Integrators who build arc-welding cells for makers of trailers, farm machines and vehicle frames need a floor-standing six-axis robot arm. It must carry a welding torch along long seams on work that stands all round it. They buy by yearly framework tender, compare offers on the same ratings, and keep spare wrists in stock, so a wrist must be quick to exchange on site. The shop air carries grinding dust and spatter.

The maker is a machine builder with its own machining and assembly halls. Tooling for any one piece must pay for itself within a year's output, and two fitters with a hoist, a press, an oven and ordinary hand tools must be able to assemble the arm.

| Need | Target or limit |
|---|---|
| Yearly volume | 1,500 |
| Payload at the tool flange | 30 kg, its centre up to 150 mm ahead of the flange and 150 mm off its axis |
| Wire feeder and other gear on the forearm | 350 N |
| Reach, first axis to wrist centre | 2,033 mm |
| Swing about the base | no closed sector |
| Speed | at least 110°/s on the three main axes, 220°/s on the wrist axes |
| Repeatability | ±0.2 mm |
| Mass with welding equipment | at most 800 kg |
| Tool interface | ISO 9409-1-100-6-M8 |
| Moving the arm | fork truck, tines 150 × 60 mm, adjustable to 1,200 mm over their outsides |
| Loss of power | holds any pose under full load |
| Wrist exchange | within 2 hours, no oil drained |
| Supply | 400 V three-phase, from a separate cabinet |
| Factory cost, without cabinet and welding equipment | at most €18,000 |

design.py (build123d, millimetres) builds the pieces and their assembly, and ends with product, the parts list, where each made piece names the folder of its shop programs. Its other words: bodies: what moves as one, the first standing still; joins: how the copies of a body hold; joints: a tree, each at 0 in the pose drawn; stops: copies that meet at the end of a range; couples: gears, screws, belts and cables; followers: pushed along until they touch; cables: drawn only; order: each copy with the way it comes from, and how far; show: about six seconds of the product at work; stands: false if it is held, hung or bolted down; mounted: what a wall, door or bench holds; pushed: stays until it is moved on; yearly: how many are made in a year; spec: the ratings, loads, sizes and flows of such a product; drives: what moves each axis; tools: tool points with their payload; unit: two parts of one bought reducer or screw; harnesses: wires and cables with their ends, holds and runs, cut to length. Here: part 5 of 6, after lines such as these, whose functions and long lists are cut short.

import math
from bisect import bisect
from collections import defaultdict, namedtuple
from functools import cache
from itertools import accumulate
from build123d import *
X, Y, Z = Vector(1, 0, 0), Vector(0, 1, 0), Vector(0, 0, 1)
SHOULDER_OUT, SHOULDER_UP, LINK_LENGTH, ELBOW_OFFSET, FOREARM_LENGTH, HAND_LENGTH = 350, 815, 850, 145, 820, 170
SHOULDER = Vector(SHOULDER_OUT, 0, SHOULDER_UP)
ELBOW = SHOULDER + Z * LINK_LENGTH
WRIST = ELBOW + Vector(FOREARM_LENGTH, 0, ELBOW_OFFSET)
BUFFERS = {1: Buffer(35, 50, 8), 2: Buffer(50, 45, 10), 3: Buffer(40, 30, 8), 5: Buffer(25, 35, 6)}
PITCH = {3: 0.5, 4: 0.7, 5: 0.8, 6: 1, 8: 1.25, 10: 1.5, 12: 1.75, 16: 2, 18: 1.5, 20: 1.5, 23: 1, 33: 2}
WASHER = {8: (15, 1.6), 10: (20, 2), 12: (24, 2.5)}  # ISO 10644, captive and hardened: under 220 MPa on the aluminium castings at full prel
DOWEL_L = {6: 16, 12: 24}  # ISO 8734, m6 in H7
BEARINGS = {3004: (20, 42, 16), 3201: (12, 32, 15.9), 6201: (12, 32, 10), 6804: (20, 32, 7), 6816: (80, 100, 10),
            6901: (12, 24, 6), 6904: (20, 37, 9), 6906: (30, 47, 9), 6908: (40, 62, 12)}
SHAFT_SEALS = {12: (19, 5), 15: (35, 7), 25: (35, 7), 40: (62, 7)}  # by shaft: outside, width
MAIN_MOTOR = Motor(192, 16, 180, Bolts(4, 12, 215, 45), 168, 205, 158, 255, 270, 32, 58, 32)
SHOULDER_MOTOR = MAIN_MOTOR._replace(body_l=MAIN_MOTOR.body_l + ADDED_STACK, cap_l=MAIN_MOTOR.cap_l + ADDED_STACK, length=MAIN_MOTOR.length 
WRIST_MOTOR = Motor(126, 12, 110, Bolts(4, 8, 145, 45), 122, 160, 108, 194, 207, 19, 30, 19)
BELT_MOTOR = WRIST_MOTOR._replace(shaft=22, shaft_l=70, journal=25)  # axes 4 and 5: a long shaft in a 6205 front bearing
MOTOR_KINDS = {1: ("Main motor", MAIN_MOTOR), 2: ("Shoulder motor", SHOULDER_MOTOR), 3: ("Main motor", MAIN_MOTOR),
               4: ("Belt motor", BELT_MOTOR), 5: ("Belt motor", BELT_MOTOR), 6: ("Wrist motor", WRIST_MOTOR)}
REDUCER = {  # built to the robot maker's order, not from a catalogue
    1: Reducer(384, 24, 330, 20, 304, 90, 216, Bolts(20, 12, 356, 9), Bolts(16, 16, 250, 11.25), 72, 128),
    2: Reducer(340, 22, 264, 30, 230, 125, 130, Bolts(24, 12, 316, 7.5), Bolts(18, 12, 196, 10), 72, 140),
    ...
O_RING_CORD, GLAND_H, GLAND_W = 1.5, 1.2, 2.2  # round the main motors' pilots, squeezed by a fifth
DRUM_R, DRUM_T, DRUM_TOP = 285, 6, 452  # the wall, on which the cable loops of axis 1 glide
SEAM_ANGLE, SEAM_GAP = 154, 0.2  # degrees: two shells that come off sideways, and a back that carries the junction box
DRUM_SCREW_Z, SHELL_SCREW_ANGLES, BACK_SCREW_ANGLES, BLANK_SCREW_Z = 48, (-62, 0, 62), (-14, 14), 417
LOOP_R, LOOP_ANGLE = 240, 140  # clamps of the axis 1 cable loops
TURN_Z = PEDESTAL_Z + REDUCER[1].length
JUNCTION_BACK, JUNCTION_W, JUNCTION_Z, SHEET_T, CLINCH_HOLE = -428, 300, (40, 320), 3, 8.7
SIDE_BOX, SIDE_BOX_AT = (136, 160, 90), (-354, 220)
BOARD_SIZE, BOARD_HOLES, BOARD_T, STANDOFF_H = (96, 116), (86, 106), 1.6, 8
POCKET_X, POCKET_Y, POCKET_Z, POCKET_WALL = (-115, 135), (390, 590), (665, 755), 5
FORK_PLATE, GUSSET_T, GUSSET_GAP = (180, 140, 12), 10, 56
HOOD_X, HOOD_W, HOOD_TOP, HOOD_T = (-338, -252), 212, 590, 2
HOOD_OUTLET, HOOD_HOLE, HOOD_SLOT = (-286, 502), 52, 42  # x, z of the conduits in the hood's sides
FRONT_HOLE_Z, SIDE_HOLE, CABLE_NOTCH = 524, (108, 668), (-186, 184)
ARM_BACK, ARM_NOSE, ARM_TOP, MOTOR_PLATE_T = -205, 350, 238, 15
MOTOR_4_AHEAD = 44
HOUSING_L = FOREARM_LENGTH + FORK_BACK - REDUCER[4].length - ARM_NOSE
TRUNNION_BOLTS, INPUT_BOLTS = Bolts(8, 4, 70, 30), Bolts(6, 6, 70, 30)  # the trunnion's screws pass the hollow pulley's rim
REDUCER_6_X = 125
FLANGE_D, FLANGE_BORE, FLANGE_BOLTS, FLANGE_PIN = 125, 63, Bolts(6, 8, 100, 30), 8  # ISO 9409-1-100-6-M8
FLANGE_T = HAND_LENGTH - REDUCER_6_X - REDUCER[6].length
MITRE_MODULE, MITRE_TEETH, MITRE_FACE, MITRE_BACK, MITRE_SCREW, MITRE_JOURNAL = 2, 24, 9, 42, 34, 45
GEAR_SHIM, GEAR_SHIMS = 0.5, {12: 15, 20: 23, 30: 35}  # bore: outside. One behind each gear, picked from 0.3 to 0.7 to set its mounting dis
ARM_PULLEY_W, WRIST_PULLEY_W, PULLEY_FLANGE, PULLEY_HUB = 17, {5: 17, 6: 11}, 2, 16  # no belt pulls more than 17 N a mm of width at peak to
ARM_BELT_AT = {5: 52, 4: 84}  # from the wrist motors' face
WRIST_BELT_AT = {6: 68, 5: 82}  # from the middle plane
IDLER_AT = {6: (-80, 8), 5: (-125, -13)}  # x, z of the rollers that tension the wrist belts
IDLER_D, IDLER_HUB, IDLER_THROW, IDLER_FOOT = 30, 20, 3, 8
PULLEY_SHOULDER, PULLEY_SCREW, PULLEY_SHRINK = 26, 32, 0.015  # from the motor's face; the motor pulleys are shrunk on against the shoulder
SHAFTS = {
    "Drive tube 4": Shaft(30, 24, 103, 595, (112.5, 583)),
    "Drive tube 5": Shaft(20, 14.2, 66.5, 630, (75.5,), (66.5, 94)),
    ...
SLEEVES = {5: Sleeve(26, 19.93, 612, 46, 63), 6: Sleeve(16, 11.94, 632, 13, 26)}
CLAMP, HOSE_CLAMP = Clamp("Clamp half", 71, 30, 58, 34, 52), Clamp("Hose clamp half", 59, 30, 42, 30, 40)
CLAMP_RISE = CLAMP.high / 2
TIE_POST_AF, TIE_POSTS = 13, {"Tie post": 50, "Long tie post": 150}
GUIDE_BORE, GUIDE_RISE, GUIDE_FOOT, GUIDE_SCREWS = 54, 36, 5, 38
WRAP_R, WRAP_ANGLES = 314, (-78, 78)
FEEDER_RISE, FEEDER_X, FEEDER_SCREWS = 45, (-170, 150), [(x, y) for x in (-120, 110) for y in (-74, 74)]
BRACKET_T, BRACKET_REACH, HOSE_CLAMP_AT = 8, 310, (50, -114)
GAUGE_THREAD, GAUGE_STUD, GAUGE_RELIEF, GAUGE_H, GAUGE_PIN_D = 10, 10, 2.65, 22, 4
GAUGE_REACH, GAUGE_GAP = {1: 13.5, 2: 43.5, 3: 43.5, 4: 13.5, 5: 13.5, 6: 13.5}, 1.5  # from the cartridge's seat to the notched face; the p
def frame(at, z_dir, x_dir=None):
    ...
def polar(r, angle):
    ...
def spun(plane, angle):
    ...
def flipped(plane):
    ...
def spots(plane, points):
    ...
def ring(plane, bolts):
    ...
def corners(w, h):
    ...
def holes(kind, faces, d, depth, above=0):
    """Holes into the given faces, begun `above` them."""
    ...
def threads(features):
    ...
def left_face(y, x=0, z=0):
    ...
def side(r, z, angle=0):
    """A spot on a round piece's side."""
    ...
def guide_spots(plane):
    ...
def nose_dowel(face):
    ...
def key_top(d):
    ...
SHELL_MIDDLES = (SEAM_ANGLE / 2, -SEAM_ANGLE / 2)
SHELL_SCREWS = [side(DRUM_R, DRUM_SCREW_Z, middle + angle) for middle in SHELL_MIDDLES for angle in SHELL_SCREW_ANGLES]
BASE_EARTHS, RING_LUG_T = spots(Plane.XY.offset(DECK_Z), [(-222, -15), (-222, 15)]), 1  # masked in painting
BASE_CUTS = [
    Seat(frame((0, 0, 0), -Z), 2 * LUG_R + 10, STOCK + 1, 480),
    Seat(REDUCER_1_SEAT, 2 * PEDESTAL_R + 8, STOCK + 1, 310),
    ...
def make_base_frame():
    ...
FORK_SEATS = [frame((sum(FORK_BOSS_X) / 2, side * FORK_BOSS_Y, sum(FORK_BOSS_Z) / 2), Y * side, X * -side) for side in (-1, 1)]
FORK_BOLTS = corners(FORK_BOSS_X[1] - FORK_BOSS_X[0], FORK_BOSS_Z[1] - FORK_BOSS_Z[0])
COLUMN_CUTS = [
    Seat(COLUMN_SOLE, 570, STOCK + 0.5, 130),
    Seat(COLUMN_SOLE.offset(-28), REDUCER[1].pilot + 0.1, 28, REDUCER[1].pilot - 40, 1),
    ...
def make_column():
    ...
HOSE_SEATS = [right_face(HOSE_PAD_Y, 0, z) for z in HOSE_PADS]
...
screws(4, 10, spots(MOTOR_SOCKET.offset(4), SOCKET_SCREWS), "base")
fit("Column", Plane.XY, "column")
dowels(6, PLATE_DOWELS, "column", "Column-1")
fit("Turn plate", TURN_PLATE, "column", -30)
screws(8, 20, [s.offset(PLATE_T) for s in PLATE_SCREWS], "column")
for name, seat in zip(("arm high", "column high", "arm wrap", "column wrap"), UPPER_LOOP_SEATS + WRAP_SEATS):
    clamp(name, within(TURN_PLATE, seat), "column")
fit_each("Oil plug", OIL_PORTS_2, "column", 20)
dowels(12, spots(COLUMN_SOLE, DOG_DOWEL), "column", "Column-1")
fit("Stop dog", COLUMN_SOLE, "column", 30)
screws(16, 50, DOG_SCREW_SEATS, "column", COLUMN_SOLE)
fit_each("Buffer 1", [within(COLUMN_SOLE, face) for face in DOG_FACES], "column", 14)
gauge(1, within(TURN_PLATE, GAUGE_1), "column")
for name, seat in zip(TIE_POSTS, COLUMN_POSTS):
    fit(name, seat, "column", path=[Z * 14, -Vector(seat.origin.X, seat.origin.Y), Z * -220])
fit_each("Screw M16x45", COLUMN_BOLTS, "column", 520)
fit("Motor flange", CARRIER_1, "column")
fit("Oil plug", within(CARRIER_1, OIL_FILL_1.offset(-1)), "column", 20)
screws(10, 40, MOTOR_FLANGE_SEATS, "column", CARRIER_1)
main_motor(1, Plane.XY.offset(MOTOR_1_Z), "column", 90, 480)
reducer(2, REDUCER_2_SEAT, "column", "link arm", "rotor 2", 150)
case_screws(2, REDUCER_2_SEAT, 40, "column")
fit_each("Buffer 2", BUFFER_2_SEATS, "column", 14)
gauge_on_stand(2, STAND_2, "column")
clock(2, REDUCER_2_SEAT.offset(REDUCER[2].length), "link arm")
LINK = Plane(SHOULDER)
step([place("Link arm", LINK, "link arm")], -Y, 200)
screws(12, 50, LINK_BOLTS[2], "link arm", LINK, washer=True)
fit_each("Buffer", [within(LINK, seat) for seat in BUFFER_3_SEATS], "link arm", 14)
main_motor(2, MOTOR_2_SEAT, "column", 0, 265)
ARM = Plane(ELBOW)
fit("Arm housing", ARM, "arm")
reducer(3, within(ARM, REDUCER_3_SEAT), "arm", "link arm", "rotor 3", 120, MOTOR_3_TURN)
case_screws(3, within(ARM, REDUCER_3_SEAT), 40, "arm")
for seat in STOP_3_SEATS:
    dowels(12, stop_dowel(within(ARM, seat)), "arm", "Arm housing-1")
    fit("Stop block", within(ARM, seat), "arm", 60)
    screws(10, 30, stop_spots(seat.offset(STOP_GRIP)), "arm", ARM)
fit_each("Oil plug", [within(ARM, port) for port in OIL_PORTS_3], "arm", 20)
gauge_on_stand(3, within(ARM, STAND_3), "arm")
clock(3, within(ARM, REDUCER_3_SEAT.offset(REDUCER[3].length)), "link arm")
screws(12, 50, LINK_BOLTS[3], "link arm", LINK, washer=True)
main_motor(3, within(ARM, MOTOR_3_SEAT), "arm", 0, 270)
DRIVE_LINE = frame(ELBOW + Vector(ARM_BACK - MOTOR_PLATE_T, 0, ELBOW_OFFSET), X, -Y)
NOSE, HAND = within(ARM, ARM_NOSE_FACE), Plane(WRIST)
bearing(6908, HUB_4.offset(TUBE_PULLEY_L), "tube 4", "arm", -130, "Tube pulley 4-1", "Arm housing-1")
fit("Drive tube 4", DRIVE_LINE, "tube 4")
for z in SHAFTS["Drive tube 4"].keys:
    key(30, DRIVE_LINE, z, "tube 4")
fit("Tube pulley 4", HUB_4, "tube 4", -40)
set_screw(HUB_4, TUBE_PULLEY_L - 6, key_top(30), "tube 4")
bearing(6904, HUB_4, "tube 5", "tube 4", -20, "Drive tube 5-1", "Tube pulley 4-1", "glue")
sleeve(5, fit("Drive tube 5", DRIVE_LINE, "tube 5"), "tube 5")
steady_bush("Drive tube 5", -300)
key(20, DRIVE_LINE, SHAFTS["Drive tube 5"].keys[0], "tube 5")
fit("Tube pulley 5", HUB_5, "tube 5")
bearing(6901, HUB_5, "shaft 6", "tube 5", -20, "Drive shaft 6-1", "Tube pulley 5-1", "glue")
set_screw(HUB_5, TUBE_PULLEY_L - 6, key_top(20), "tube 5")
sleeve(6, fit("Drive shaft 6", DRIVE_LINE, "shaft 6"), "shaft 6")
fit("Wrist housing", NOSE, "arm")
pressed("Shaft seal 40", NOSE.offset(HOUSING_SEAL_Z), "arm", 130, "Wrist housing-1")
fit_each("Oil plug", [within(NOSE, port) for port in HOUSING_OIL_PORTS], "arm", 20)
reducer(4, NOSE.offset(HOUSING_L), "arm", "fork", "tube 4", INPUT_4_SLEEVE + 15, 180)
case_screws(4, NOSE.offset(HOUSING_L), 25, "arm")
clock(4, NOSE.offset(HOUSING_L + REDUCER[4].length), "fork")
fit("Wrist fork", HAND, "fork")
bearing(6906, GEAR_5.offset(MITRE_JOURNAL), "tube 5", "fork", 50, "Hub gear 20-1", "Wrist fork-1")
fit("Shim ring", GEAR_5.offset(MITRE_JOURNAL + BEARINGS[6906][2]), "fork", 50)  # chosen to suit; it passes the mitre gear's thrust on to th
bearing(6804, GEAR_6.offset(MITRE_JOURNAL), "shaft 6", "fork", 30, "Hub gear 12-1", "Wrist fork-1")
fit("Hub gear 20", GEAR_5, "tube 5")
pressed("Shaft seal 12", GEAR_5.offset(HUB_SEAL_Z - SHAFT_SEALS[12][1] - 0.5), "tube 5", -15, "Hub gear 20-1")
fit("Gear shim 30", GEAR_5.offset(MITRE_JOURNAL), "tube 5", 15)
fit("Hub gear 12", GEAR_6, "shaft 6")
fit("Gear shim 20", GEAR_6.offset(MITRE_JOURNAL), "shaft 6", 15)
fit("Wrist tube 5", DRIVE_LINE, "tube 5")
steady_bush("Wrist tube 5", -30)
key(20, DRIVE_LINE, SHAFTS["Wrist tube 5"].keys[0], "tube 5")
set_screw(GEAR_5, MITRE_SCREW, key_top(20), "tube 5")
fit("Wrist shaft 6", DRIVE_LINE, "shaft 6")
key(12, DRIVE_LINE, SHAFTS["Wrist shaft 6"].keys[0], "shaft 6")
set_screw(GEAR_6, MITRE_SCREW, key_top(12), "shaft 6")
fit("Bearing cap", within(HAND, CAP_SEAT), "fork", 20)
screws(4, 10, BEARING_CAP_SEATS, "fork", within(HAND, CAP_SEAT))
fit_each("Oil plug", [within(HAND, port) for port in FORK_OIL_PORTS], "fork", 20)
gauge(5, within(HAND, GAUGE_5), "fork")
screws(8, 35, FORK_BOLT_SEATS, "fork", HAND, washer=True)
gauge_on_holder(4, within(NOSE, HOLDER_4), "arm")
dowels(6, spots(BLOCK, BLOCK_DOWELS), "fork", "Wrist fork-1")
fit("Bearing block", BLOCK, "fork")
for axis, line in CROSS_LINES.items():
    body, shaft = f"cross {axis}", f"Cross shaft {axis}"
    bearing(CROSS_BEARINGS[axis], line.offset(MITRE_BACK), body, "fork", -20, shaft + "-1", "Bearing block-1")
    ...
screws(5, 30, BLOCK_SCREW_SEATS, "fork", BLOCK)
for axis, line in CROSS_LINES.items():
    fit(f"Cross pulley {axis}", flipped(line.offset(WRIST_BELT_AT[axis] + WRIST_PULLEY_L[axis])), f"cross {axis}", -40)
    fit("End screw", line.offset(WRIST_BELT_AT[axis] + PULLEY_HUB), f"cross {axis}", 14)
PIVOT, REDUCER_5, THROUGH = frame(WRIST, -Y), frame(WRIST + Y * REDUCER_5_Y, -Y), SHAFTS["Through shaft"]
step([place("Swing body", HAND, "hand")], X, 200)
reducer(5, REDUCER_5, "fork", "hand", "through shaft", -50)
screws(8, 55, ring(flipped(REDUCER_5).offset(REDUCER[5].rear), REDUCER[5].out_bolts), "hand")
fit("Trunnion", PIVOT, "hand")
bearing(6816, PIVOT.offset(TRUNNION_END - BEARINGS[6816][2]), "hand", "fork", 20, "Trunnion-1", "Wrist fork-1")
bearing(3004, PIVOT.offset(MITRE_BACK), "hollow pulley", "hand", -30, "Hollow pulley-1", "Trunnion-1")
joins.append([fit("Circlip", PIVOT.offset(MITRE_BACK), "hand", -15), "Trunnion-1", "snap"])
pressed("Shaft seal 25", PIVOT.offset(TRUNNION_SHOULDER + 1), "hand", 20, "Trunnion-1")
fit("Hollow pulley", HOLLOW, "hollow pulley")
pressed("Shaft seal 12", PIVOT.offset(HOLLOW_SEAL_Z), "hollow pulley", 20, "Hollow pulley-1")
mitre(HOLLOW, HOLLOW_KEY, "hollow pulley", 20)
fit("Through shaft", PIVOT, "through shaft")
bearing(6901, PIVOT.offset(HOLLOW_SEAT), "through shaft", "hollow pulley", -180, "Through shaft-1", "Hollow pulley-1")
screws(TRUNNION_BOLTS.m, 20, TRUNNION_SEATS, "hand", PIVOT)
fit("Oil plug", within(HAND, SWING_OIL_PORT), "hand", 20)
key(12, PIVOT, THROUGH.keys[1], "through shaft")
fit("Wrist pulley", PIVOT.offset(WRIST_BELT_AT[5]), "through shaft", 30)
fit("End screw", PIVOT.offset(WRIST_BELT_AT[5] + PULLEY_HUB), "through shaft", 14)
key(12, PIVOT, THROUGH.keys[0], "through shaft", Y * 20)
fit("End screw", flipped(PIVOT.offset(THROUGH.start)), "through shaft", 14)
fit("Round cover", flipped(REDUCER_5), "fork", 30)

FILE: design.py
screws(5, 35, ROUND_COVER_SEATS, "fork", flipped(REDUCER_5))

# Axis 6
TOOL_LINE = frame(WRIST, X)
begin_group()
fit("Input housing", TOOL_LINE, "hand")
bearing(6901, TOOL_LINE.offset(MITRE_BACK), "input shaft", "hand", -20, "Input shaft-1", "Input housing-1")
bearing(6901, TOOL_LINE.offset(INPUT_FLOOR - BEARINGS[6901][2]), "input shaft", "hand", 40, "Input shaft-1", "Input housing-1")
fit("Input shaft", TOOL_LINE, "input shaft", 120)
mitre(TOOL_LINE, SHAFTS["Input shaft"].keys[0], "input shaft")
key(12, TOOL_LINE, SHAFTS["Input shaft"].keys[1], "input shaft")
end_group("input 6", X, 80)
screws(6, 25, ring(TOOL_LINE.offset(INPUT_FLOOR), INPUT_BOLTS), "hand")
# Reducer 6 gets its dowel on the press, its carrier standing on the anvil
begin_group()
reducer(6, TOOL_LINE.offset(REDUCER_6_X), "hand", "flange", "input shaft", 0)
clock(6, TOOL_LINE.offset(HAND_LENGTH - FLANGE_T), "flange")
end_group("reducer 6", X, 40)
case_screws(6, TOOL_LINE.offset(REDUCER_6_X), 20, "hand")
fit("Tool flange", TOOL_LINE.offset(HAND_LENGTH - FLANGE_T), "flange", 20)
screws(6, 16, FLANGE_SEATS, "flange", TOOL_LINE.offset(HAND_LENGTH - FLANGE_T))
gauge_on_holder(6, within(TOOL_LINE, HOLDER_6), "hand")
IDLERS = {axis: spots(PIVOT.offset(WRIST_BELT_AT[axis]), [at])[0] for axis, at in IDLER_AT.items()}
IDLER_NAMES = {6: "Idler", 5: "Wide idler"}
for axis, name in IDLER_NAMES.items():
    fit(f"Wrist belt {axis}", PIVOT.offset(WRIST_BELT_AT[axis] + WRIST_PULLEY_L[axis] / 2), "fork", in_place="threaded")
    step([place(f"{name} hub", IDLERS[axis], "fork"), place(f"{name} roller", IDLERS[axis], f"idler {axis}")], -Y, 40)
    screws(5, 16, [IDLER_SEATS[axis].offset(IDLER_FOOT)], "fork", HAND)
fit("Belt cover", within(HAND, CASE_FACE), "fork", 30)
screws(5, 25, COVER_SCREW_SEATS, "fork", within(HAND, CASE_FACE))
dowels(6, [flipped(nose_dowel(NOSE))], "arm", "Wrist housing-1")
# It plugs on with its oil in it: key 4, splines 5 and splines 6 enter in turn. To change it, only the buffers of axis 5 and six screws come out
end_group("wrist", X, 130)
fit_each("Screw M8x150", [within(NOSE.offset(HOUSING_L), seat) for seat in NOSE_SCREW_SEATS], "arm", 680)
fit_each("Buffer 5", [within(HAND, seat) for seat in BUFFER_5_SEATS], "fork", 14)

# Wrist motors
MOTOR_PLATE = within(ARM, ARM_BACK_FACE)
for axis, turn in ((4, 180), (5, 90)):
    fit(f"Arm belt {axis}", spun(DRIVE_LINE, turn).offset(ARM_BELT_AT[axis] + ARM_PULLEY_W / 2), "arm", in_place="threaded")
dowels(6, spots(MOTOR_PLATE, MOTOR_PLATE_DOWELS), "arm", "Arm housing-1")
fit("Motor plate", MOTOR_PLATE, "arm", 30)
screws(6, 20, MOTOR_PLATE_SEATS, "arm", MOTOR_PLATE)
for axis, turn in ((6, 180), (5, 90), (4, 0)):
    seat, body = spots(MOTOR_PLATE.offset(MOTOR_PLATE_T - MOTOR_4_AHEAD * (axis == 4)), [WRIST_MOTOR_SPOTS[axis]])[0], "shaft 6" if axis == 6 else f"rotor {axis}"
    begin_group()
    motor(axis, spun(flipped(seat), turn), "arm", body, -turn)
    if axis == 6:
        coupling = fit("Coupling", DRIVE_LINE.offset(COUPLING_AT), body, 40)
        screws(4, 20, COUPLING_SCREWS, body, DRIVE_LINE.offset(COUPLING_AT))  # the front one is tightened through the sealing cap's hole
        joins += [[coupling, shaft, "clamp"] for shaft in (motors[6]["rotor"], "Drive shaft 6-1")]
    else:
        pressed(f"Motor pulley {axis}", flipped(seat), body, 50, motors[axis]["rotor"])
        set_screw(flipped(seat), PULLEY_SCREW, key_top(BELT_MOTOR.shaft), body)
    end_group(f"motor {axis}", -X, 120)
    screws(8, 30 if axis == 4 else 45, ring(seat.offset(WRIST_MOTOR.flange_t), WRIST_MOTOR.bolts), "arm", washer=True)
for seat in CAP_SEATS:
    pressed("Sealing cap", within(ARM, seat), "arm", 20, "Arm housing-1")

# Cable clamps and plugs
CABLE_BRACKET = within(ARM, CABLE_WAY)
fit("Cable bracket", CABLE_BRACKET, "arm", 30)
screws(8, 20, spots(CABLE_BRACKET.offset(BRACKET_T), BRACKET_SCREWS), "arm")
for name, seat in zip(("elbow", "spare"), BRACKET_CLAMPS):
    clamp(name, within(CABLE_BRACKET, seat), "arm")
fit("Long tie post", within(ARM, SCOOP_POST), "arm", 14)
fit("Tie post", within(ARM, REAR_POST), "arm", 14)
clamp("link", within(LINK, INNER_CLAMP_SEAT), "link arm", thread=12)
fit_each("Sliding holder", [within(LINK, seat) for seat in HOSE_SEATS], "link arm", 20)
screws(6, 16, [s for seat in HOSE_SEATS for s in guide_spots(seat.offset(GUIDE_FOOT))], "link arm", LINK)
for axis, turn in {1: 215, 2: 180, 3: 0, 4: -90, 5: -90, 6: 0}.items():
    for kind, socket in zip(("power", "resolver"), motor_sockets(motors[axis]["size"])):
        plane = spun(within(motors[axis]["plane"], socket), turn)
        copy, outlet = fit("Motor plug", plane, motors[axis]["body"], 10), within(plane, PLUG_EXIT)
        plugs[kind, axis] = {"on": motors[axis]["case"], "drawn": copy, "by": "M23 6" if kind == "power" else "M23 12", "at": outlet.origin, "out": outlet.z_dir,
                             "keyed": "numbered sleeves, and lengths that reach one motor only"}
close_clamps()  # the motor harnesses lie in them by now

# Fork-lift pockets, MAG welded
for seat in FORK_SEATS:
    begin_group()
    plate = fit("Pocket plate", seat, "column")
    gussets = [place("Pocket gusset", within(seat, frame((x + GUSSET_T / 2, 0, 0), -X, Z)), "column") for x in (-GUSSET_GAP / 2, GUSSET_GAP / 2)]
    step(gussets, seat.z_dir, 20)
    pocket = place("Fork pocket", frame((sum(POCKET_X) / 2, seat.z_dir.Y * sum(POCKET_Y) / 2, sum(POCKET_Z) / 2), X, -seat.z_dir), "column")
    step([pocket], seat.z_dir, 20)
    joins += [[gusset, other, "weld"] for gusset in gussets for other in (plate, pocket)]
    end_group(pocket.lower(), seat.z_dir, 60)
    screws(16, 30, spots(seat.offset(FORK_PLATE[2]), FORK_BOLTS), "column")

# Welding equipment
FEEDER, TOOL = Plane(ELBOW + Z * (ARM_TOP + FEEDER_RISE)), TOOL_LINE.offset(HAND_LENGTH)
FEEDER_BRACKET = frame(ELBOW + Vector(FEEDER_MID, 0, ARM_TOP), Z, -Y)
begin_with_nuts("Feeder bracket", FEEDER_BRACKET, "arm")
end_group("feeder bracket", Z, 30)
screws(8, 20, spots(ARM.offset(ARM_TOP + 4), FEEDER_FEET), "arm")
fit("Wire feeder", FEEDER, "arm", 30)
screws(6, 12, spots(FEEDER.offset(4), FEEDER_SCREWS), "arm")
TORCH_PLUG = within(FEEDER, frame(FEEDER_OUTLET, X))
fit("Torch plug", TORCH_PLUG, "arm", 20)
clamp("feeder", within(FEEDER_BRACKET, FEEDER_CLAMP_SEAT), "arm", HOSE_CLAMP, 8)
clamp("pocket", within(Plane(places["Fork pocket"][0]), POCKET_CLAMP_SEAT), "column", HOSE_CLAMP, 8)
fit("Collision sensor", TOOL, "flange", 20)
screws(8, 25, ring(TOOL.offset(10), FLANGE_BOLTS), "flange")
fit("Welding torch", TOOL.offset(SENSOR_L), "flange", 30)
screws(6, 25, ring(TOOL.offset(SENSOR_L + 12), SENSOR_BOLTS), "flange")

# The hose package is laid here; then its clamps, the boxes, hood and drum are closed
close_clamps()
COLUMN_GROMMET = left_face(231, *SIDE_HOLE)
pressed("Column grommet", COLUMN_GROMMET, "column", 25, "Column-1")

pressed("Arm grommet", CABLE_BRACKET, "arm", 20, "Arm housing-1")
fit("Cable entry", spun(CABLE_ENTRY, 180), "base", 160)
screws(6, 20, spots(CABLE_ENTRY.offset(ENTRY[2]), ENTRY_SCREWS[1::2]), "base")
LIDS = [box.offset(SIDE_BOX[2]) for box in (BOARD_BOX, MOTOR_BOX)]
BOARD = flipped(LIDS[0].offset(SHEET_T)).offset(STANDOFF_H)
begin_group()
fit("Board lid", LIDS[0], "base")
for seat in spots(flipped(LIDS[0].offset(SHEET_T)), corners(*BOARD_HOLES)):
    joins.append([fit("Standoff", seat, "base", -12), "Board lid-1", "press"])
fit("Resolver board", BOARD, "base", 20)
screws(3, 6, spots(BOARD.offset(BOARD_T), corners(*BOARD_HOLES)), "base")
end_group("resolver converter", -Y, 45)
fit("Plain lid", LIDS[1], "base", 20)
screws(5, 12, [s for lid in LIDS for s in spots(lid.offset(SHEET_T), LID_SCREWS)], "base")
joins.append([fit("Junction gasket", JUNCTION_COVER, "base", 20), "Junction cover-1", "glue"])
fit("Junction lid", JUNCTION_COVER.offset(0.85 * GASKET_T), "base", 20)
screws(6, 12, spots(JUNCTION_COVER.offset(0.85 * GASKET_T + SHEET_T), JUNCTION_LID_SCREWS), "base")
HOOD = frame((HOOD_X[0], 0, HOOD_TOP), X, Y)
step([place("Cable hood", HOOD, "column")], Z, 130)
screws(6, 12, HOOD_SCREW_SEATS, "column", HOOD)
HOOD_COLLARS = {way: frame((HOOD_OUTLET[0], -way * HOOD_W / 2, HOOD_OUTLET[1]), Y * -way) for way in (1, -1)}
for seat in HOOD_COLLARS.values():
    pressed("Hood collar", seat, "column", 6, "Cable hood-1")
# The front strap is screwed to the left shell; then the shells go on sideways
begin_group()
fit("Drum shell", round_the_base("Drum shell", SHELL_MIDDLES[0]), "base")
step([place("Drum strap", round_the_base("Drum strap", 0), "base")], -X, 20)
fit_each("Button screw", STRAP_SCREWS[0, 1], "base", 14)
end_group("left shell", side(1, 0, SHELL_MIDDLES[0]).z_dir, 260)
step([place("Drum shell", round_the_base("Drum shell", SHELL_MIDDLES[1]), "base")], side(1, 0, SHELL_MIDDLES[1]).z_dir, 260)
fit_each("Button screw", STRAP_SCREWS[SEAM_ANGLE, -1] + STRAP_SCREWS[0, -1] + STRAP_SCREWS[-SEAM_ANGLE, 1], "base", 14)
screws(6, 16, SHELL_SCREWS, "base")
fit_each("Blank screw", [side(DRUM_R, BLANK_SCREW_Z, middle) for middle in SHELL_MIDDLES], "base", 8)


# ======== Wiring
# Rails, all from the control cabinet, which is left out:
#   400 V three-phase from six drive channels, through the motor socket: 12 A at standstill to motors 1 and 3, 16 A to motor 2, and 30 A for seconds to each; 4 A and 10 A to motors 4 to 6.
#   Protective earth to each motor in its own cable, and from the socket's frame to the base and the junction frame.
#   24 V from the brake output, two cores of each motor cable: 1 A for brakes 1 and 3, 2 A for brake 2, 0.5 A for brakes 4 to 6.
#   24 V, 0.3 A through the data socket for the resolver board, which reads each motor's resolver and temperature sensor over its own cable.
# Each screen lies all round in its M23 plug's shell and in the cable entry, which earths it; the resolver screens go on to the board's ninth pins.
# The stop buttons are on the cabinet and its pendant: they cut the drives and the brake rail, and the spring brakes close.
# The collision sensor's normally closed contact lies in a 24 V loop of the controller's fast stop input: control cable, feeder, the torch plug's tail,
# two cores of the torch's lead, the torch's pigtail, and back. A crash, a pulled plug or a broken core opens it.
Lead = namedtuple("Lead", "cores d amps brake_mm2 brake_amps")
POWER_LEADS = {"Main motor": Lead("6x2.5", 12, 12, 2.5, 1), "Shoulder motor": Lead("4x4+2x0.75", 12.6, 16, 0.75, 2),
               **dict.fromkeys(("Belt motor", "Wrist motor"), Lead("6x0.75", 8.1, 4, 0.75, 0.5))}
DATA_NETS = ["+24V", "GND", "DATA_A", "DATA_B"]
STOP_CORES = [["STOP_OUT", "1", "1", "brown", 0.02], ["STOP_BACK", "3", "3", "blue", 0.02]]
FEEDER_CORES = [[net, pin, pin, colour, amps] for net, pin, colour, amps in (("FEED+", "2", "red", 3), ("FEED-", "4", "black", 3), ("FEED_A", "5", "white", 0.05), ("FEED_B", "6", "green", 0.05))]


def resolver_nets(axis):
    return ["EXC", "GND", f"SIN{axis}_P", f"SIN{axis}_N", f"COS{axis}_P", f"COS{axis}_N", f"TEMP{axis}", "GND", "SCREEN"]


def axis_1_loop(way):
    """Out along the deck, up in a half circle between pedestal and drum, and back under the turn plate."""
    low, high = clamps["arm low"]["at"].Z, clamps["arm high"]["at"].Z
    leg, bend = [LOOP_ANGLE - LOOP_LEG * k / 4 for k in range(1, 5)], [polar((high - low) / 2, angle) for angle in range(-60, 61, 30)]
    spots_on_drum = [(a, low) for a in leg] + [(leg[-1] - math.degrees(out / LOOP_R), (low + high) / 2 + up) for out, up in bend] + [(a, high) for a in reversed(leg)]
    return [(*polar(LOOP_R, way * angle), z) for angle, z in spots_on_drum]


def conduit(*via, bore=29):
    # One size serves from the base to the elbow
    return {"via": list(via), "cover": f"conduit {bore}"}


def breakout(at, along):
    return {"at": at, "along": Vector(along).normalized()}


def tied(post, at, along):
    return {"tie": post, **breakout(at, along)}


def entering(bore):
    bore = within(CABLE_ENTRY, bore)
    return {"by": "Cable entry-1", "after": "Cable entry-2", **breakout(bore.origin, bore.z_dir)}


def motor_harness(name, way, axes, holds, runs, tails):
    """Motor and resolver cables from the junction box, through the axis 1 loop and round the column's foot; `runs` go on from there."""
    ends, leads, low, high, wrap = {}, [], f"{name} low", f"{name} high", f"{name} wrap"
    collar = f"Hood collar-{1 if way > 0 else 2}"
    holds = {"box": entering(ENTRY_CONDUITS[way]), "hood": {"by": collar, "after": collar, **breakout(HOOD_COLLARS[way].offset(2).origin, HOOD_COLLARS[way].z_dir - X * 0.25)},
             **{hold: clamps[hold] for hold in (low, high, wrap)}, **holds}
    crossing = [(-230, 85, 434), (-246, 15, 482)] if way > 0 else [(-216, -85, 434), (-226, -15, 480), (-250, 55, 512)]
    runs = [conduit("box", 166, low), conduit(low, LOOP_LENGTH, *axis_1_loop(way), high),
            conduit(high, 306 + 6 * way, *crossing, "hood"),
            conduit("hood", 495, *[(*polar(WRAP_R - 12, -way * angle), TURN_Z + CLAMP_RISE + 6) for angle in (135, 110)], wrap), *runs]
    for axis, (power_tail, resolver_tail) in zip(axes, tails):
        module = SOCKET_BACK + Z * MODULE_PITCH * (axis - 3.5)
        ends |= {f"X30-{axis}": {"on": "Motor socket-1", "by": "mould", "at": module, "out": X, "row": Z}, f"XM{axis}": plugs["power", axis],
                 f"X{axis}": {"board": "Resolver board-1", "ref": f"J{axis}", "keyed": "numbered sleeves and stepped lengths"}, f"XP{axis}": plugs["resolver", axis]}
        runs += [[f"X30-{axis}", power_tail, (-352, 140, module.Z), (-375, 25 + 14 * way, 150), "box"], ["box", resolver_tail, (-370, 14 * way - 20, 140), (-360, -100, 195), f"X{axis}"]]
        lead = POWER_LEADS[MOTOR_KINDS[axis][0]]
        power = (("U", "black", lead.amps), ("V", "brown", lead.amps), ("PE", "green-yellow", 0),
                 ("BRAKE+", f"red {lead.brake_mm2} mm2", lead.brake_amps), ("BRAKE-", f"blue {lead.brake_mm2} mm2", lead.brake_amps), ("W", "grey", lead.amps))
        signals = zip(resolver_nets(axis), ("white", "brown", "green", "yellow", "grey", "pink", "blue", "red", "black"))
        leads += [{"kind": f"{lead.cores} screened robot cable 600 V", "d": lead.d, "from": f"X30-{axis}", "to": f"XM{axis}",
                   "cores": [[net if net == "PE" else f"M{axis} {net}", str(pin), str(pin), colour, load] for pin, (net, colour, load) in enumerate(power, 1)]},
                  {"kind": "8x0.14 screened twisted-pair robot cable", "from": f"X{axis}", "to": f"XP{axis}",
                   "cores": [[net, str(pin), str(pin), colour, 0.05] for pin, (net, colour) in enumerate(signals, 1)]}]
    return {"name": name.capitalize(), "after": "Motor plug-12", "ends": ends, "holds": holds, "runs": runs, "cables": leads}


def both_plugs(start, axis, lengths, *points):
    return [[start, length, *points, f"{plug}{axis}"] for plug, length in zip(("XM", "XP"), lengths)]


(TORCH_INLET, PIGTAIL), SOCKET_BACK = [within(TOOL.offset(SENSOR_L), spot) for spot in (TORCH_BACK, TORCH_PIGTAIL)], MOTOR_SOCKET.offset(-8).origin
LOOP_LEG, LOOP_LENGTH, MODULE_PITCH = 96, 1360, 14.7
HOSE_FOOT, HOSE_TAIL = frame(clamps["pocket"]["at"] - Vector(50, 0, 115), Z), 130  # under its clamp the hose package bends down to the floor
harnesses = [
    motor_harness("column", -1, (1, 2), {"front": tied("Tie post-1", (262, 0, FRONT_HOLE_Z + 2), -X), "inside": tied("Long tie post-1", (-20, 160, 575), (-0.78, -0.12, 0.62)),
                                         "side": {"by": "Column grommet-1", "after": "Column grommet-1", **breakout(COLUMN_GROMMET.origin, Y)}}, [
        conduit("column wrap", 700, (220, 268, 498), (360, 195, 508), (420, 100, 518), (380, 12, FRONT_HOLE_Z), "front"),
        ["front", 365, (165, 70, 522), (80, 150, 525), "inside"], ["inside", 203, (-82, 132, 655), "XM1"], ["inside", 246, (-72, 140, 630), (-64, 130, 695), "XP1"],
        ["front", 345, (170, 35, 565), (120, 120, 632), "side"],
        ["side", 420, (112, 296, 735), (135, 280, 860), "XM2"],
        ["side", 420, (112, 308, 735), (140, 312, 860), "XP2"],
    ], [(355, 330), (360, 325)]),
    motor_harness("arm", 1, (3, 4, 5, 6), {**{hold: clamps[hold] for hold in ("link", "elbow")},
                                           "scoop": tied("Long tie post-2", (416, 215, 1786), -X), "rear": tied("Tie post-2", (225, 150, 1708), (-1, -0.15, -0.2))}, [
        conduit("arm wrap", 690, (200, -310, 496), (330, -375, 540), (365, -400, 660), (352, -350, 770), "link"),
        conduit("link", 1340, (400, -305, 1030), (410, -290, 1140), (300, -270, 1330), (320, -285, 1490), (355, -340, 1600), (410, -420, 1675), (495, -448, 1725), (572, -395, 1746), "elbow"),
        {"via": ["elbow", 645, (591, -100, 1748), (591, 60, 1748), (565, 160, 1765), (490, 208, 1782), "scoop"], "cover": "sleeve"},
        {"via": ["scoop", 238, (310, 195, 1776), "rear"], "cover": "sleeve"},
        ["scoop", 385, (300, 262, 1800), (200, 275, 1800), (160, 245, 1735), "XM3"],
        ["scoop", 385, (300, 275, 1790), (205, 290, 1775), (185, 275, 1720), "XP3"],
        *both_plugs("rear", 4, (115, 160)), *both_plugs("rear", 5, (175, 225)),
        ["rear", 520, (130, 185, 1690), (50, 238, 1745), (8, 232, 1850), "XM6"],
        ["rear", 520, (120, 185, 1685), (20, 236, 1745), (-38, 230, 1860), "XP6"],
    ], [(415, 360), (295, 360), (365, 360), (395, 365)]),
    {"name": "Data", "after": "Welding torch-1",
     "ends": {"X31": {"on": "Data socket-1", "by": "solder", "at": DATA_SOCKET.offset(-7).origin, "out": X, "row": Z, "pitch": 3}, "X7": {"board": "Resolver board-1", "ref": "J7"}},
     "runs": [{"via": ["X31", 110, "X7"], "cover": "twisted"}],
     "wires": [[net, f"X31.{pin}", f"X7.{pin}", f"AWG24 {colour}", 0.3] for pin, (net, colour) in enumerate(zip(DATA_NETS, ("red", "blue", "white", "green")), 1)]},
    {"name": "Base earth", "after": "Welding torch-1",
     "ends": {"socket": {"on": "Motor socket-1", "by": "ferrule", "at": SOCKET_BACK + Vector(0, -12, -50), "out": X},
              "base": {"on": "Earth screw-2", "by": "ring M6", "at": BASE_EARTHS[1].origin, "out": -X, "row": Z}},
     "holds": {"entry": entering(ENTRY_EARTHS[1])},
     "runs": [["socket", 280, (-385, 150, 182), (-370, 70, 175), (-335, 12, 140), "entry"], ["entry", 80, "base"]], "wires": [["PE", "socket.1", "base.1", "6 mm2 green-yellow"]]},
    {"name": "Frame earth", "after": "Welding torch-1",
     "ends": {"frame": {"on": "Earth screw-3", "by": "ring M6", "at": within(JUNCTION, FRAME_EARTH).origin, "out": Y, "row": -X},
              "base": {"on": "Earth screw-1", "by": "ring M6", "at": BASE_EARTHS[0].origin, "out": -X, "row": Z}},
     "holds": {"entry": entering(ENTRY_EARTHS[-1])},
     "runs": [["frame", 140, (-305, -20, 172), (-328, -8, 130), "entry"], ["entry", 80, "base"]], "wires": [["PE", "frame.1", "base.1", "6 mm2 green-yellow"]]},
    # The hose package is clamped on the column and at the feeder, slides in its holders on the link arm, and arches wide for axis 3.
    {"name": "Welding supply", "after": "Welding torch-1",
     "ends": {"source": {"by": "open", "body": "column", "at": HOSE_FOOT.origin, "out": HOSE_FOOT.z_dir},
              **{name: {"on": "Wire feeder-1", "by": "mould" if name in ("current", "control") else "fitting", "at": FEEDER.origin + Vector(FEEDER_BOX[0] - 14, y, z), "out": -X}
                 for name, (y, z) in FEEDER_PORTS.items()}},
     "holds": {"pocket": clamps["pocket"], "feeder": clamps["feeder"], "fan": breakout(clamps["feeder"]["at"] - X * 50, -X)},
     "runs": [conduit("source", HOSE_TAIL, "pocket", bore=25),
              conduit("pocket", 2010, (-20, -369, 790), (110, -385, 845), (300, -425, 925),
                      *[SHOULDER + seat.offset(GUIDE_RISE).origin + Z * up for seat in HOSE_SEATS for up in (-40, 0, 40)], (375, -450, 1680), (440, -400, 1880), (525, -235, 1985), "feeder", bore=25),
              conduit("feeder", 49, "fan", bore=25),
              *[["fan", 349 + y + z / 2, (190, -108, 1985), (115, y - 50, 1888 + z), end] for end, (y, z) in FEEDER_PORTS.items()]],
     "cables": [{"kind": "6x0.5 control robot cable", "d": 6, "from": "source", "to": "control", "cores": STOP_CORES + FEEDER_CORES},
                *[{"kind": kind, "d": d, "from": "source", "to": end} for end, kind, d in (
                    ("current", "welding robot cable 50 mm2", 14.3), ("gas", "black PU hose", 6), ("flow", "blue PU hose", 6), ("return", "red PU hose", 6))]]},
    {"name": "Torch tails", "after": "Welding torch-1",
     "ends": {**{name: {"on": "Wire feeder-1", "by": "M8 3" if name == "stop" else "fitting", "at": FEEDER.origin + Vector(FEEDER_BOX[1] + TORCH_PORT_L, y, TORCH_PORT_Z), "out": X}
                 for name, y in TORCH_PORTS.items()},
              **{f"{name} tail": {"on": "Torch plug-1", "by": "lead", "at": within(TORCH_PLUG, TORCH_TAILS).origin + Y * y / 2, "out": Z} for name, y in TORCH_PORTS.items()}},
     "runs": [[f"{name} tail", 90 if name == "stop" else 125, name] for name in TORCH_PORTS],
     "cables": [{"kind": "2x0.25 robot cable", "from": "stop tail", "to": "stop", "cores": STOP_CORES},
                *[{"kind": f"{colour} PU hose", "d": 6, "from": f"{name} tail", "to": name} for name, colour in (("flow", "blue"), ("return", "red"))]]},
    {"name": "Collision stop", "after": "Welding torch-1",
     "ends": {"torch": {"on": "Welding torch-1", "by": "lead", "at": PIGTAIL.origin, "out": PIGTAIL.z_dir},
              "sensor": {"on": "Collision sensor-1", "by": "M8 3", "at": within(TOOL, SENSOR_SOCKET).origin, "out": within(TOOL, SENSOR_SOCKET).z_dir}},
     "runs": [["torch", 100, "sensor"]],
     "cables": [{"kind": "2x0.25 robot cable", "from": "torch", "to": "sensor", "cores": STOP_CORES}]},
]
cables = [
    # The hose package lies in a loop on the floor before the standing power source: 2.7 m
    {"d": 33, "finish": "black rubber", "through": [("base", (-200, -1350, 18), -X), ("base", (-900, -1080, 18), Y), ("base", (-400, -860, 18), (1, -0.1, 0)),
                                                    ("base", (-40, -720, 22), (-0.1, 1, 0.05)), ("column", (-125, -400, 470), (0, 0.2, 1)), ("column", HOSE_FOOT.origin, HOSE_FOOT.z_dir),
                                                    ("column", HOSE_FOOT.origin + Vector(7, 0, 55), (0.3, 0, 1))]},
    # The Bowden liner guides the filler wire to the feeder from its drum, which stands on the floor and is left out. It lies in a loop for axis 1, and the left fork pocket leads it
    {"d": 14, "finish": "#c08a50 plastic", "through": [("base", (-200, 1400, 10), -X), ("base", (-900, 1000, 10), -Y), ("column", (-420, 500, 300), (0.3, -0.1, 1)),
                                                       ("column", (-115, 430, 700), X), ("column", (135, 425, 720), (1, 0, 0.3)), ("column", (190, 385, 930), Z),
                                                       ("arm", (15, 262, 1740), Z), ("arm", (40, 90, 1950), (0.6, -0.6, 0.5)), ("arm", FEEDER.origin + FEEDER_INLET, X)]},
    # The torch's own lead carries wire, current, gas, water and the two stop cores. It is only drawn, not laid as a harness: like any lead outside the wrist,
    # it bears about half a turn of axes 4 and 6 together, and comes off for their full range
    {"d": 28, "finish": "black rubber", "through": [("arm", TORCH_PLUG.offset(TORCH_PLUG_L).origin, X), ("arm", (920, 170, 1730), X), ("arm", (1170, 140, 1920), (1, -0.35, 0.8)), ("flange", TORCH_INLET.origin, TORCH_INLET.z_dir)]},
]


# ======== Materials, bought parts and drives
ORANGE, BLACK = "#f07a28 paint", "black paint"
IRON, CAST_ALLOY, ALLOY, SHEET_ALLOY = "ductile iron", "aluminium A356", "aluminium 6061-T6", "aluminium 5052-H32"  # the foundry treats A356 to T6
MILD, SHAFT_STEEL, GEAR_STEEL, TOUGH_STEEL = "mild steel S235", "steel C45", "case-hardening steel 16MnCr5", "alloy steel 42CrMo4"
MADE = {
    (IRON, ORANGE): ["Base frame", "Column"],
    (CAST_ALLOY, ORANGE): ["Link arm", "Arm housing", "Wrist housing", "Wrist fork", "Swing body", "Belt cover"],
    (CAST_ALLOY, BLACK): ["Motor box", "Board box"],
    (ALLOY, ORANGE): ["Motor plate", "Round cover", "Input housing"],
    (ALLOY, "aluminium"): ["Motor flange", "Trunnion", "Bearing block", "Bearing cap", "Gauge holder"],
    (SHEET_ALLOY, BLACK): ["Drum back", "Drum lug", "Drum shell", "Board lid", "Plain lid"],
    (MILD, ORANGE): ["Turn plate"],
    (MILD, BLACK): ["Junction frame", "Junction cover", "Junction lid", "Notch bracket", "Notch post", "Cable hood", "Feeder bracket", "Pocket plate", "Pocket gusset", "Fork pocket"],
    (MILD, "zinc steel"): ["Drum strap", "Gauge bracket", "Gauge stand", "Cable bracket"],
    ("structural steel S355", "zinc steel"): ["Stop track", "Stop dog"],
    (TOUGH_STEEL, ORANGE): ["Stop block"],
    (SHAFT_STEEL, "steel"): [*[name for name in SHAFTS if name != "Wrist tube 5"], *PULLEYS],
    (GEAR_STEEL, "steel"): ["Motor pinion", "Wrist tube 5"],
    (TOUGH_STEEL, "steel"): [f"Spline sleeve {axis}" for axis in SLEEVES],
    (TOUGH_STEEL, "blackened steel"): ["Tool flange", "Stop slider"],
    ("rubber NBR", "black rubber"): ["Junction gasket"],
    ("stainless steel 303", "stainless steel"): ["Gauge cartridge"],
    ("FR4", "green plastic"): ["Resolver board"],
}
TAPPED = {
    "Base frame": BASE_CUTS, "Column": COLUMN_CUTS, "Link arm": LINK_CUTS, "Arm housing": ARM_CUTS, "Wrist fork": FORK_CUTS, "Swing body": SWING_CUTS,
    "Motor box": SIDE_BOX_CUTS + MOTOR_SOCKET_CUTS, "Board box": SIDE_BOX_CUTS + DATA_SOCKET_CUTS,
    "Motor flange": MOTOR_FLANGE_HOLES, "Wrist housing": WRIST_HOUSING_HOLES, "Input housing": INPUT_HOUSING_HOLES, "Tool flange": TOOL_FLANGE_HOLES,
    "Motor pinion": PINION_HOLES, "Drum lug": DRUM_LUG_TAP, "Turn plate": TURN_PLATE_HOLES, "Fork pocket": POCKET_TAPS, "Stop dog": DOG_HOLES,
    "Gauge cartridge": GAUGE_HOLES, "Gauge stand": STAND_HOLES, "Gauge holder": HOLDER_CUTS, "Notch bracket": NOTCH_BRACKET_CUTS, **{name: end_holes(name) for name in SHAFTS},
    **{name: pulley.holes for name, pulley in PULLEYS.items()}, **{name: sheet.drilled for name, sheet in (STRIPS | CURVED).items()},
}


def stud(d, length, plane=Plane.XY):
    return [{"male": True, "d": d, "pitch": PITCH[d], "from": plane.origin, "to": plane.offset(-length).origin}]


def bought(name, finish, material, grams, **more):
    return {"bought": name, "finish": finish, "material": material, "grams": grams, **more}


pieces = {name: {"folder": name.lower().replace(" ", "_"), "material": material, "finish": finish, "threads": threads(TAPPED.get(name, []))}
          for (material, finish), names in MADE.items() for name in names}
pieces["Gauge cartridge"]["threads"] += stud(GAUGE_THREAD, GAUGE_STUD - GAUGE_RELIEF, Plane.XY.offset(-GAUGE_RELIEF))
for kind, size, label, grams in (("Main motor", MAIN_MOTOR, "AC servomotor 400 V 4.4 kW 3000 rpm, 24 N m at standstill, with 24 V brake and resolver", 24000),
                                 ("Shoulder motor", SHOULDER_MOTOR, "AC servomotor 400 V 5.3 kW 3000 rpm, 32 N m at standstill, with resolver and 24 V spring brake for 50 N m and 5 kJ a stop", 30000),
                                 ("Wrist motor", WRIST_MOTOR, "AC servomotor 400 V 1.4 kW 4500 rpm, 3 N m, with 24 V brake and resolver", 8000),
                                 ("Belt motor", BELT_MOTOR, "AC servomotor 400 V 1.4 kW 4500 rpm, 3 N m, with 24 V brake and resolver, belt shaft for 600 N at 60 mm", 8200)):
    for part, finish, material, share in (("case", BLACK, CAST_ALLOY, 0.28), ("stator", "copper", "steel", 0.38), ("rotor", "steel", "steel", 0.22), ("brake", "zinc steel", "steel", 0.1), ("resolver", "brass", "steel", 0.02)):
        pieces[f"{kind} {part}"] = bought(label, finish, material, round(grams * share))
    pieces[f"{kind} case"]["threads"] = [t for socket in motor_sockets(size) for t in stud(23, 8, flipped(socket))]
for axis, (rating, grams, gear) in {1: (4400, 62000, 0.07), 2: (3700, 54000, 0.08), 3: (1568, 32000, 0.12), 4: (245, 6200, 0.04), 5: (167, 3400, 0.022), 6: (100, 2100, 0.03)}.items():
    label = f"cycloidal reducer {REDUCER[axis].ratio}:1, {rating} N m, with output bearings and seals"
    for part, finish, material, share in (("case", "blackened steel" if axis == 6 else ORANGE, "steel", 0.3), ("carrier", "blackened steel", "steel", 0.64 - gear), ("input", "steel", "steel", gear),
                                          ("bearing", "chrome", "steel", 0.028), ("seal", "black rubber", "rubber FKM", 0.003), ("O ring", "black rubber", "rubber NBR", 0.0003)):
        pieces[f"Reducer {axis} {part}"] = bought(label, finish, material, round(grams * share))
    pieces[f"Reducer {axis} carrier"]["threads"] = threads(carrier_holes(axis))

pieces |= {name: {"bought": "ISO4762 " + name.split()[1]} for name in places if name.startswith("Screw")}
pieces |= {"Reducer 4 inner seal": pieces["Reducer 4 seal"] | {"grams": 6}, "Reducer 4 needle cup": pieces["Reducer 4 bearing"] | {"grams": 19}}
pieces |= {f"Washer screw M{m}x{length}": bought(f"socket cap screw M{m}x{length} with captive hardened washer, ISO 10644", "blackened steel", "steel", grams, threads=stud(m, length - WASHER[m][1]))
           for m, length, grams in ((8, 30, 19), (8, 35, 21), (8, 45, 25), (12, 50, 66))}
pieces |= {f"Dowel {d}": bought(f"hardened dowel pin ISO 8734 {d} m6 x {DOWEL_L[d]}", "steel", "steel", grams) for d, grams in ((6, 4), (12, 21))}
pieces |= {name: bought("parallel key DIN 6885 A " + name.split()[1], "steel", "steel", 2) for name in places if name.startswith("Key")}
pieces |= {f"Shaft seal {d}": bought(f"radial shaft seal {d}x{outside}x{width}", "black rubber", "rubber FKM", round(outside ** 2 / 160)) for d, (outside, width) in SHAFT_SEALS.items()}
pieces |= {name: bought(f"ground spiral mitre gear, module {MITRE_MODULE}, {MITRE_TEETH} teeth, 60 HRC, {'right' if hand > 0 else 'left'} hand, keyed bore {bore}" + ", long hub" * bool(hub),
                        "steel", "steel", 150, threads=threads(mitre_holes(bore))) for name, (bore, hand, hub) in MITRES.items()}
pieces |= {f"Bearing {size} {part}": {"bought": f"BEARING {size}"} for size in (6201, 6804) for part in ("inner", "outer")}
pieces |= {f"Bearing {size} {part}": bought(label.format(size), "steel", "steel", round(share * grams)) for part, share in (("inner", 0.3), ("outer", 0.7)) for label, sizes in (
    ("sealed ball bearing {}-2RS", {6816: 150, 6906: 48, 6908: 112}), ("double-row angular-contact ball bearing {}", {3004: 90, 3201: 54}),
    ("sealed ball bearing {}-2RS C4", {6901: 11}), ("sealed ball bearing {}-2RS C3", {6904: 37})) for size, grams in sizes.items()}
# The buffers take the drives' peak torque, and are renewed after a hit at speed
pieces |= {name: bought("polyurethane buffer {} x {}, 92 Shore A, with M{} stud".format(*BUFFERS[axis]), "black rubber", "TPU", grams, threads=stud(BUFFERS[axis].stud, 12))
           for name, axis, grams in (("Buffer 1", 1, 75), ("Buffer 2", 2, 145), ("Buffer", 3, 65), ("Buffer 5", 5, 30))}
pieces |= {f"{where} belt {axis}": bought(f"toothed belt HTD {length}-5M-{width}", "black rubber", "rubber CR", round(length * width / 270))
           for where, axis, length, width in (("Arm", 4, 500, 15), ("Arm", 5, 450, 15), ("Wrist", 5, 710, 15), ("Wrist", 6, 575, 9))}
pieces |= {
    "Motor plug": bought("M23 angled swivel connector", "nickel", "zinc", 130, threads=threads(holes("tap", [flipped(Plane.XY)], 23, 10))),
    "Oil plug": bought("magnetic screw plug DIN 906 M18x1.5", "zinc steel", "steel", 16, threads=stud(18, 10)),
    "Set screw M6": {"bought": f"ISO4026 M6x{SET_SCREW_L}"},
    "End screw": bought("button head screw M5x10 with captive washer 16", "blackened steel", "steel", 4, threads=stud(5, 10)),
    "Coupling": bought("metal bellows coupling with clamp hubs 19 and 12, 10 N m, for 0.2 mm offset and 1 mm end float", "aluminium", ALLOY, 80, threads=threads(COUPLING_TAPS)),
    **{name: bought(f"hardened headed pin DIN 1530 {GAUGE_PIN_D} x {length}, pointed", "steel", "steel", grams) for name, length, grams in (("Gauge pin", 28, 4), ("Long gauge pin", 58, 7))},
    "Gauge spring": bought("compression spring 0.4 x 6.7, free length 16", "stainless steel", "stainless spring steel 301", 0.2),
    "Gauge cap": bought(f"screw plug M{GAUGE_THREAD}x{GAUGE_CAP_L}", "stainless steel", "stainless steel 303", 3, threads=stud(GAUGE_THREAD, GAUGE_CAP_L)),
    "Steady bush": bought("oil-filled sintered bush 12x14x15", "bronze", "bronze", 4),
    **{f"{name} {part}": bought(f"ball-bearing tension roller {IDLER_D} x {WRIST_PULLEY_W[axis]} on an eccentric hub", "steel", "steel", round(2.4 * WRIST_PULLEY_W[axis]))
       for axis, name in IDLER_NAMES.items() for part in ("hub", "roller")},
    "Shim ring": bought("shim ring DIN 988 37x47x2", "steel", "steel", 10),
    **{f"Gear shim {bore}": bought(f"precision shim {bore}x{outside}x{GEAR_SHIM}, from a set in steps of 0.05", "steel", "steel", round((outside ** 2 - bore ** 2) / 325, 2))
       for bore, outside in GEAR_SHIMS.items()},
    "Circlip": bought("internal circlip DIN 472 42x1.75", "blackened steel", "spring steel", 5, flexible=True),
    "Motor O ring": {"bought": f"ORING {MAIN_MOTOR.pilot}x{O_RING_CORD}", "material": "rubber NBR"},
    "Clinch nut": {"bought": "CLINCH M6"},
    "Earth screw": bought("earthing screw M6x10 with captive serrated lock washer", "zinc steel", "steel", 5, threads=stud(6, 10)),
    "Button screw": {"bought": "ISO7380 M6x12", "finish": "zinc steel"},
    "Blank screw": {"bought": "ISO7380 M6x6", "finish": "zinc steel"},
    **{name: bought(f"hexagon spacer M8 x {length}", "zinc steel", "steel", round(1.15 * length + 5), threads=stud(8, 12)) for name, length in TIE_POSTS.items()},
    "Sealing cap": bought("rubber sealing cap 60", "black rubber", "rubber NBR", 25),  # keeps dust out of a dry room; its skirt springs against the hole
    **{size.name: bought(f"block clamp DIN 3015 {size.bore}", "black plastic", "PP", grams) for size, grams in ((CLAMP, 28), (HOSE_CLAMP, 18))},
    "Sliding holder": bought("sliding holder for dress packs, bore 54", "zinc steel", "aluminium A380", 55),
    "Cable entry": bought("split EMC cable entry, IP65, with conductive sealing inserts and face gasket", "black plastic", "PA6-GF30", 150),
    "Column grommet": bought("slit cable grommet 46 x 18", "black rubber", "rubber NBR", 20),
    "Arm grommet": bought("slit cable grommet 50 x 42", "black rubber", "rubber NBR", 12),
    "Hood collar": bought("slit conduit grommet 52 x 39", "black rubber", "rubber NBR", 28),
    "Standoff": {"bought": f"STANDOFF M3x{STANDOFF_H}"},
    "Motor socket": bought("heavy-duty bulkhead socket 24 B with six motor modules, 690 V 40 A, and screen clamps", "light grey paint", "aluminium A380", 420),
    "Data socket": bought("M23 panel socket, 6-pole, M20x1.5", "nickel", "brass", 55, threads=stud(20, 7)),
    "Wire feeder": bought("robot wire feeder, four rolls, 24 V", BLACK, "aluminium A380", 6500, threads=stud(EURO_THREAD, EURO_L, frame(FEEDER_OUTLET, -X))),
    "Torch plug": bought("Euro central plug of the torch's lead, with water and signal tails", "black plastic", "PA6-GF30", 280, threads=threads(TORCH_PLUG_TAP)),
    "Collision sensor": bought("torch collision mount with ISO 9409-1-100 flange and normally closed contact", BLACK, ALLOY, 1500, threads=threads(SENSOR_TAPS)),
    "Welding torch": bought("water-cooled robot MIG torch 300 A with holder", "chrome", "brass", 1200),
}


def hinge(name, on, moves, at, axis, *travel):
    return {"name": name, "type": "hinge", "on": on, "moves": moves, "at": at, "axis": axis, **({"range": list(travel)} if travel else {})}


def belt(follows, drive, between, name):
    return {"follows": follows, "drive": drive, "between": between, "belt": name + "-1"}


def mitre_pair(follows, drive, ratio):
    return {"follows": follows, "drive": drive, "ratio": ratio, "between": [next(c for c in bodies[body] if " gear " in c) for body in (follows, drive)]}


def pulley_of(body):
    return next(copy for copy in bodies[body] if "pulley" in copy)


INPUTS = {1: "rotor 1", 2: "rotor 2", 3: "rotor 3", 4: "tube 4", 5: "through shaft", 6: "input shaft"}
# Rated: ratio x 0.8 to 0.85 x the main motor's 14 N m at full speed (axes 1, 3) or the shoulder motor's 32 N m at standstill (axis 2); x 0.7 to 0.8 x 3 N m in the wrist,
# where reducer 6 sets the limit. Peaks take at most 2.5 times the standstill torque.
RATINGS = {1: (1400, 4500, 140), 2: (3700, 7000, 126), 3: (1500, 3000, 140), 4: (190, 450, 260), 5: (165, 410, 245), 6: (100, 230, 322)}  # N m rated and peak, degrees a second

if __name__ == "__main__":
    assembly = Compound(children=[
        *[at * make_base_frame() for at in places["Base frame"]],  # Base frame
        *[at * make_screw_plug(18, 10) for at in places["Oil plug"]],  # Oil plug
        *[at * make_clamp_half(CLAMP) for at in places["Clamp half"]],  # Clamp half
        *[at * make_reducer_case(1) for at in places["Reducer 1 case"]],  # Reducer 1 case
        *[at * make_reducer_carrier(1) for at in places["Reducer 1 carrier"]],  # Reducer 1 carrier
        *[at * make_reducer_input(1) for at in places["Reducer 1 input"]],  # Reducer 1 input
        *[at * make_reducer_bearing(1) for at in places["Reducer 1 bearing"]],  # Reducer 1 bearing
        *[at * make_reducer_seal(1) for at in places["Reducer 1 seal"]],  # Reducer 1 seal
        *[at * make_reducer_o_ring(1) for at in places["Reducer 1 O ring"]],  # Reducer 1 O ring
        *[at * make_screw(12, 30) for at in places["Screw M12x30"]],  # Screw M12x30
        *[at * make_dowel(12) for at in places["Dowel 12"]],  # Dowel 12
        *[at * make_stop_track() for at in places["Stop track"]],  # Stop track
        *[at * make_screw(12, 50) for at in places["Screw M12x50"]],  # Screw M12x50
        *[at * make_stop_slider() for at in places["Stop slider"]],  # Stop slider
        *[at * make_earth_screw() for at in places["Earth screw"]],  # Earth screw
        *[at * make_drum_back() for at in places["Drum back"]],  # Drum back
        *[at * make_drum_lug() for at in places["Drum lug"]],  # Drum lug
        *[at * make_drum_strap() for at in places["Drum strap"]],  # Drum strap
        *[at * make_button_screw(12) for at in places["Button screw"]],  # Button screw
        *[at * make_screw(6, 16) for at in places["Screw M6x16"]],  # Screw M6x16
        *[at * make_junction_frame() for at in places["Junction frame"]],  # Junction frame
        *[at * make_clinch_nut() for at in places["Clinch nut"]],  # Clinch nut
        *[at * make_junction_cover() for at in places["Junction cover"]],  # Junction cover
        *[at * make_button_screw(6) for at in places["Blank screw"]],  # Blank screw
        *[at * make_screw(6, 12) for at in places["Screw M6x12"]],  # Screw M6x12
        *[at * make_cable_entry() for at in places["Cable entry"]],  # Cable entry
        *[at * make_screw(6, 20) for at in places["Screw M6x20"]],  # Screw M6x20
        *[at * make_notch_post() for at in places["Notch post"]],  # Notch post
        *[at * make_notch_bracket() for at in places["Notch bracket"]],  # Notch bracket
        *[at * make_screw(8, 160) for at in places["Screw M8x160"]],  # Screw M8x160
        *[at * make_gauge_bracket() for at in places["Gauge bracket"]],  # Gauge bracket
        *[at * make_screw(6, 10) for at in places["Screw M6x10"]],  # Screw M6x10
        *[at * make_motor_box() for at in places["Motor box"]],  # Motor box
        *[at * make_board_box() for at in places["Board box"]],  # Board box
        *[at * make_data_socket() for at in places["Data socket"]],  # Data socket
        *[at * make_motor_socket() for at in places["Motor socket"]],  # Motor socket
        *[at * make_screw(4, 10) for at in places["Screw M4x10"]],  # Screw M4x10
        *[at * make_column() for at in places["Column"]],  # Column
        *[at * make_turn_plate() for at in places["Turn plate"]],  # Turn plate
        *[at * make_screw(8, 20) for at in places["Screw M8x20"]],  # Screw M8x20
        *[at * make_stop_dog() for at in places["Stop dog"]],  # Stop dog
        *[at * make_screw(16, 50) for at in places["Screw M16x50"]],  # Screw M16x50
        *[at * make_buffer(1) for at in places["Buffer 1"]],  # Buffer 1
        *[at * make_gauge_cartridge() for at in places["Gauge cartridge"]],  # Gauge cartridge
        *[at * make_gauge_spring() for at in places["Gauge spring"]],  # Gauge spring
        *[at * make_gauge_pin(GAUGE_REACH[1]) for at in places["Gauge pin"]],  # Gauge pin
        *[at * make_screw_plug(GAUGE_THREAD, GAUGE_CAP_L) for at in places["Gauge cap"]],  # Gauge cap
        *[at * make_tie_post("Tie post") for at in places["Tie post"]],  # Tie post
        *[at * make_tie_post("Long tie post") for at in places["Long tie post"]],  # Long tie post
        *[at * make_screw(16, 45) for at in places["Screw M16x45"]],  # Screw M16x45
        *[at * make_motor_flange() for at in places["Motor flange"]],  # Motor flange
        *[at * make_screw(10, 40) for at in places["Screw M10x40"]],  # Screw M10x40
        *[at * make_motor_case(MAIN_MOTOR) for at in places["Main motor case"]],  # Main motor case
        *[at * make_motor_ring(MAIN_MOTOR, 0) for at in places["Main motor stator"]],  # Main motor stator
        *[at * make_motor_ring(MAIN_MOTOR, 1) for at in places["Main motor brake"]],  # Main motor brake
        *[at * make_motor_ring(MAIN_MOTOR, 2) for at in places["Main motor resolver"]],  # Main motor resolver
        *[at * make_motor_rotor(MAIN_MOTOR) for at in places["Main motor rotor"]],  # Main motor rotor
        *[at * make_motor_o_ring() for at in places["Motor O ring"]],  # Motor O ring
        *[at * make_motor_pinion() for at in places["Motor pinion"]],  # Motor pinion
        *[at * make_set_screw() for at in places["Set screw M6"]],  # Set screw M6
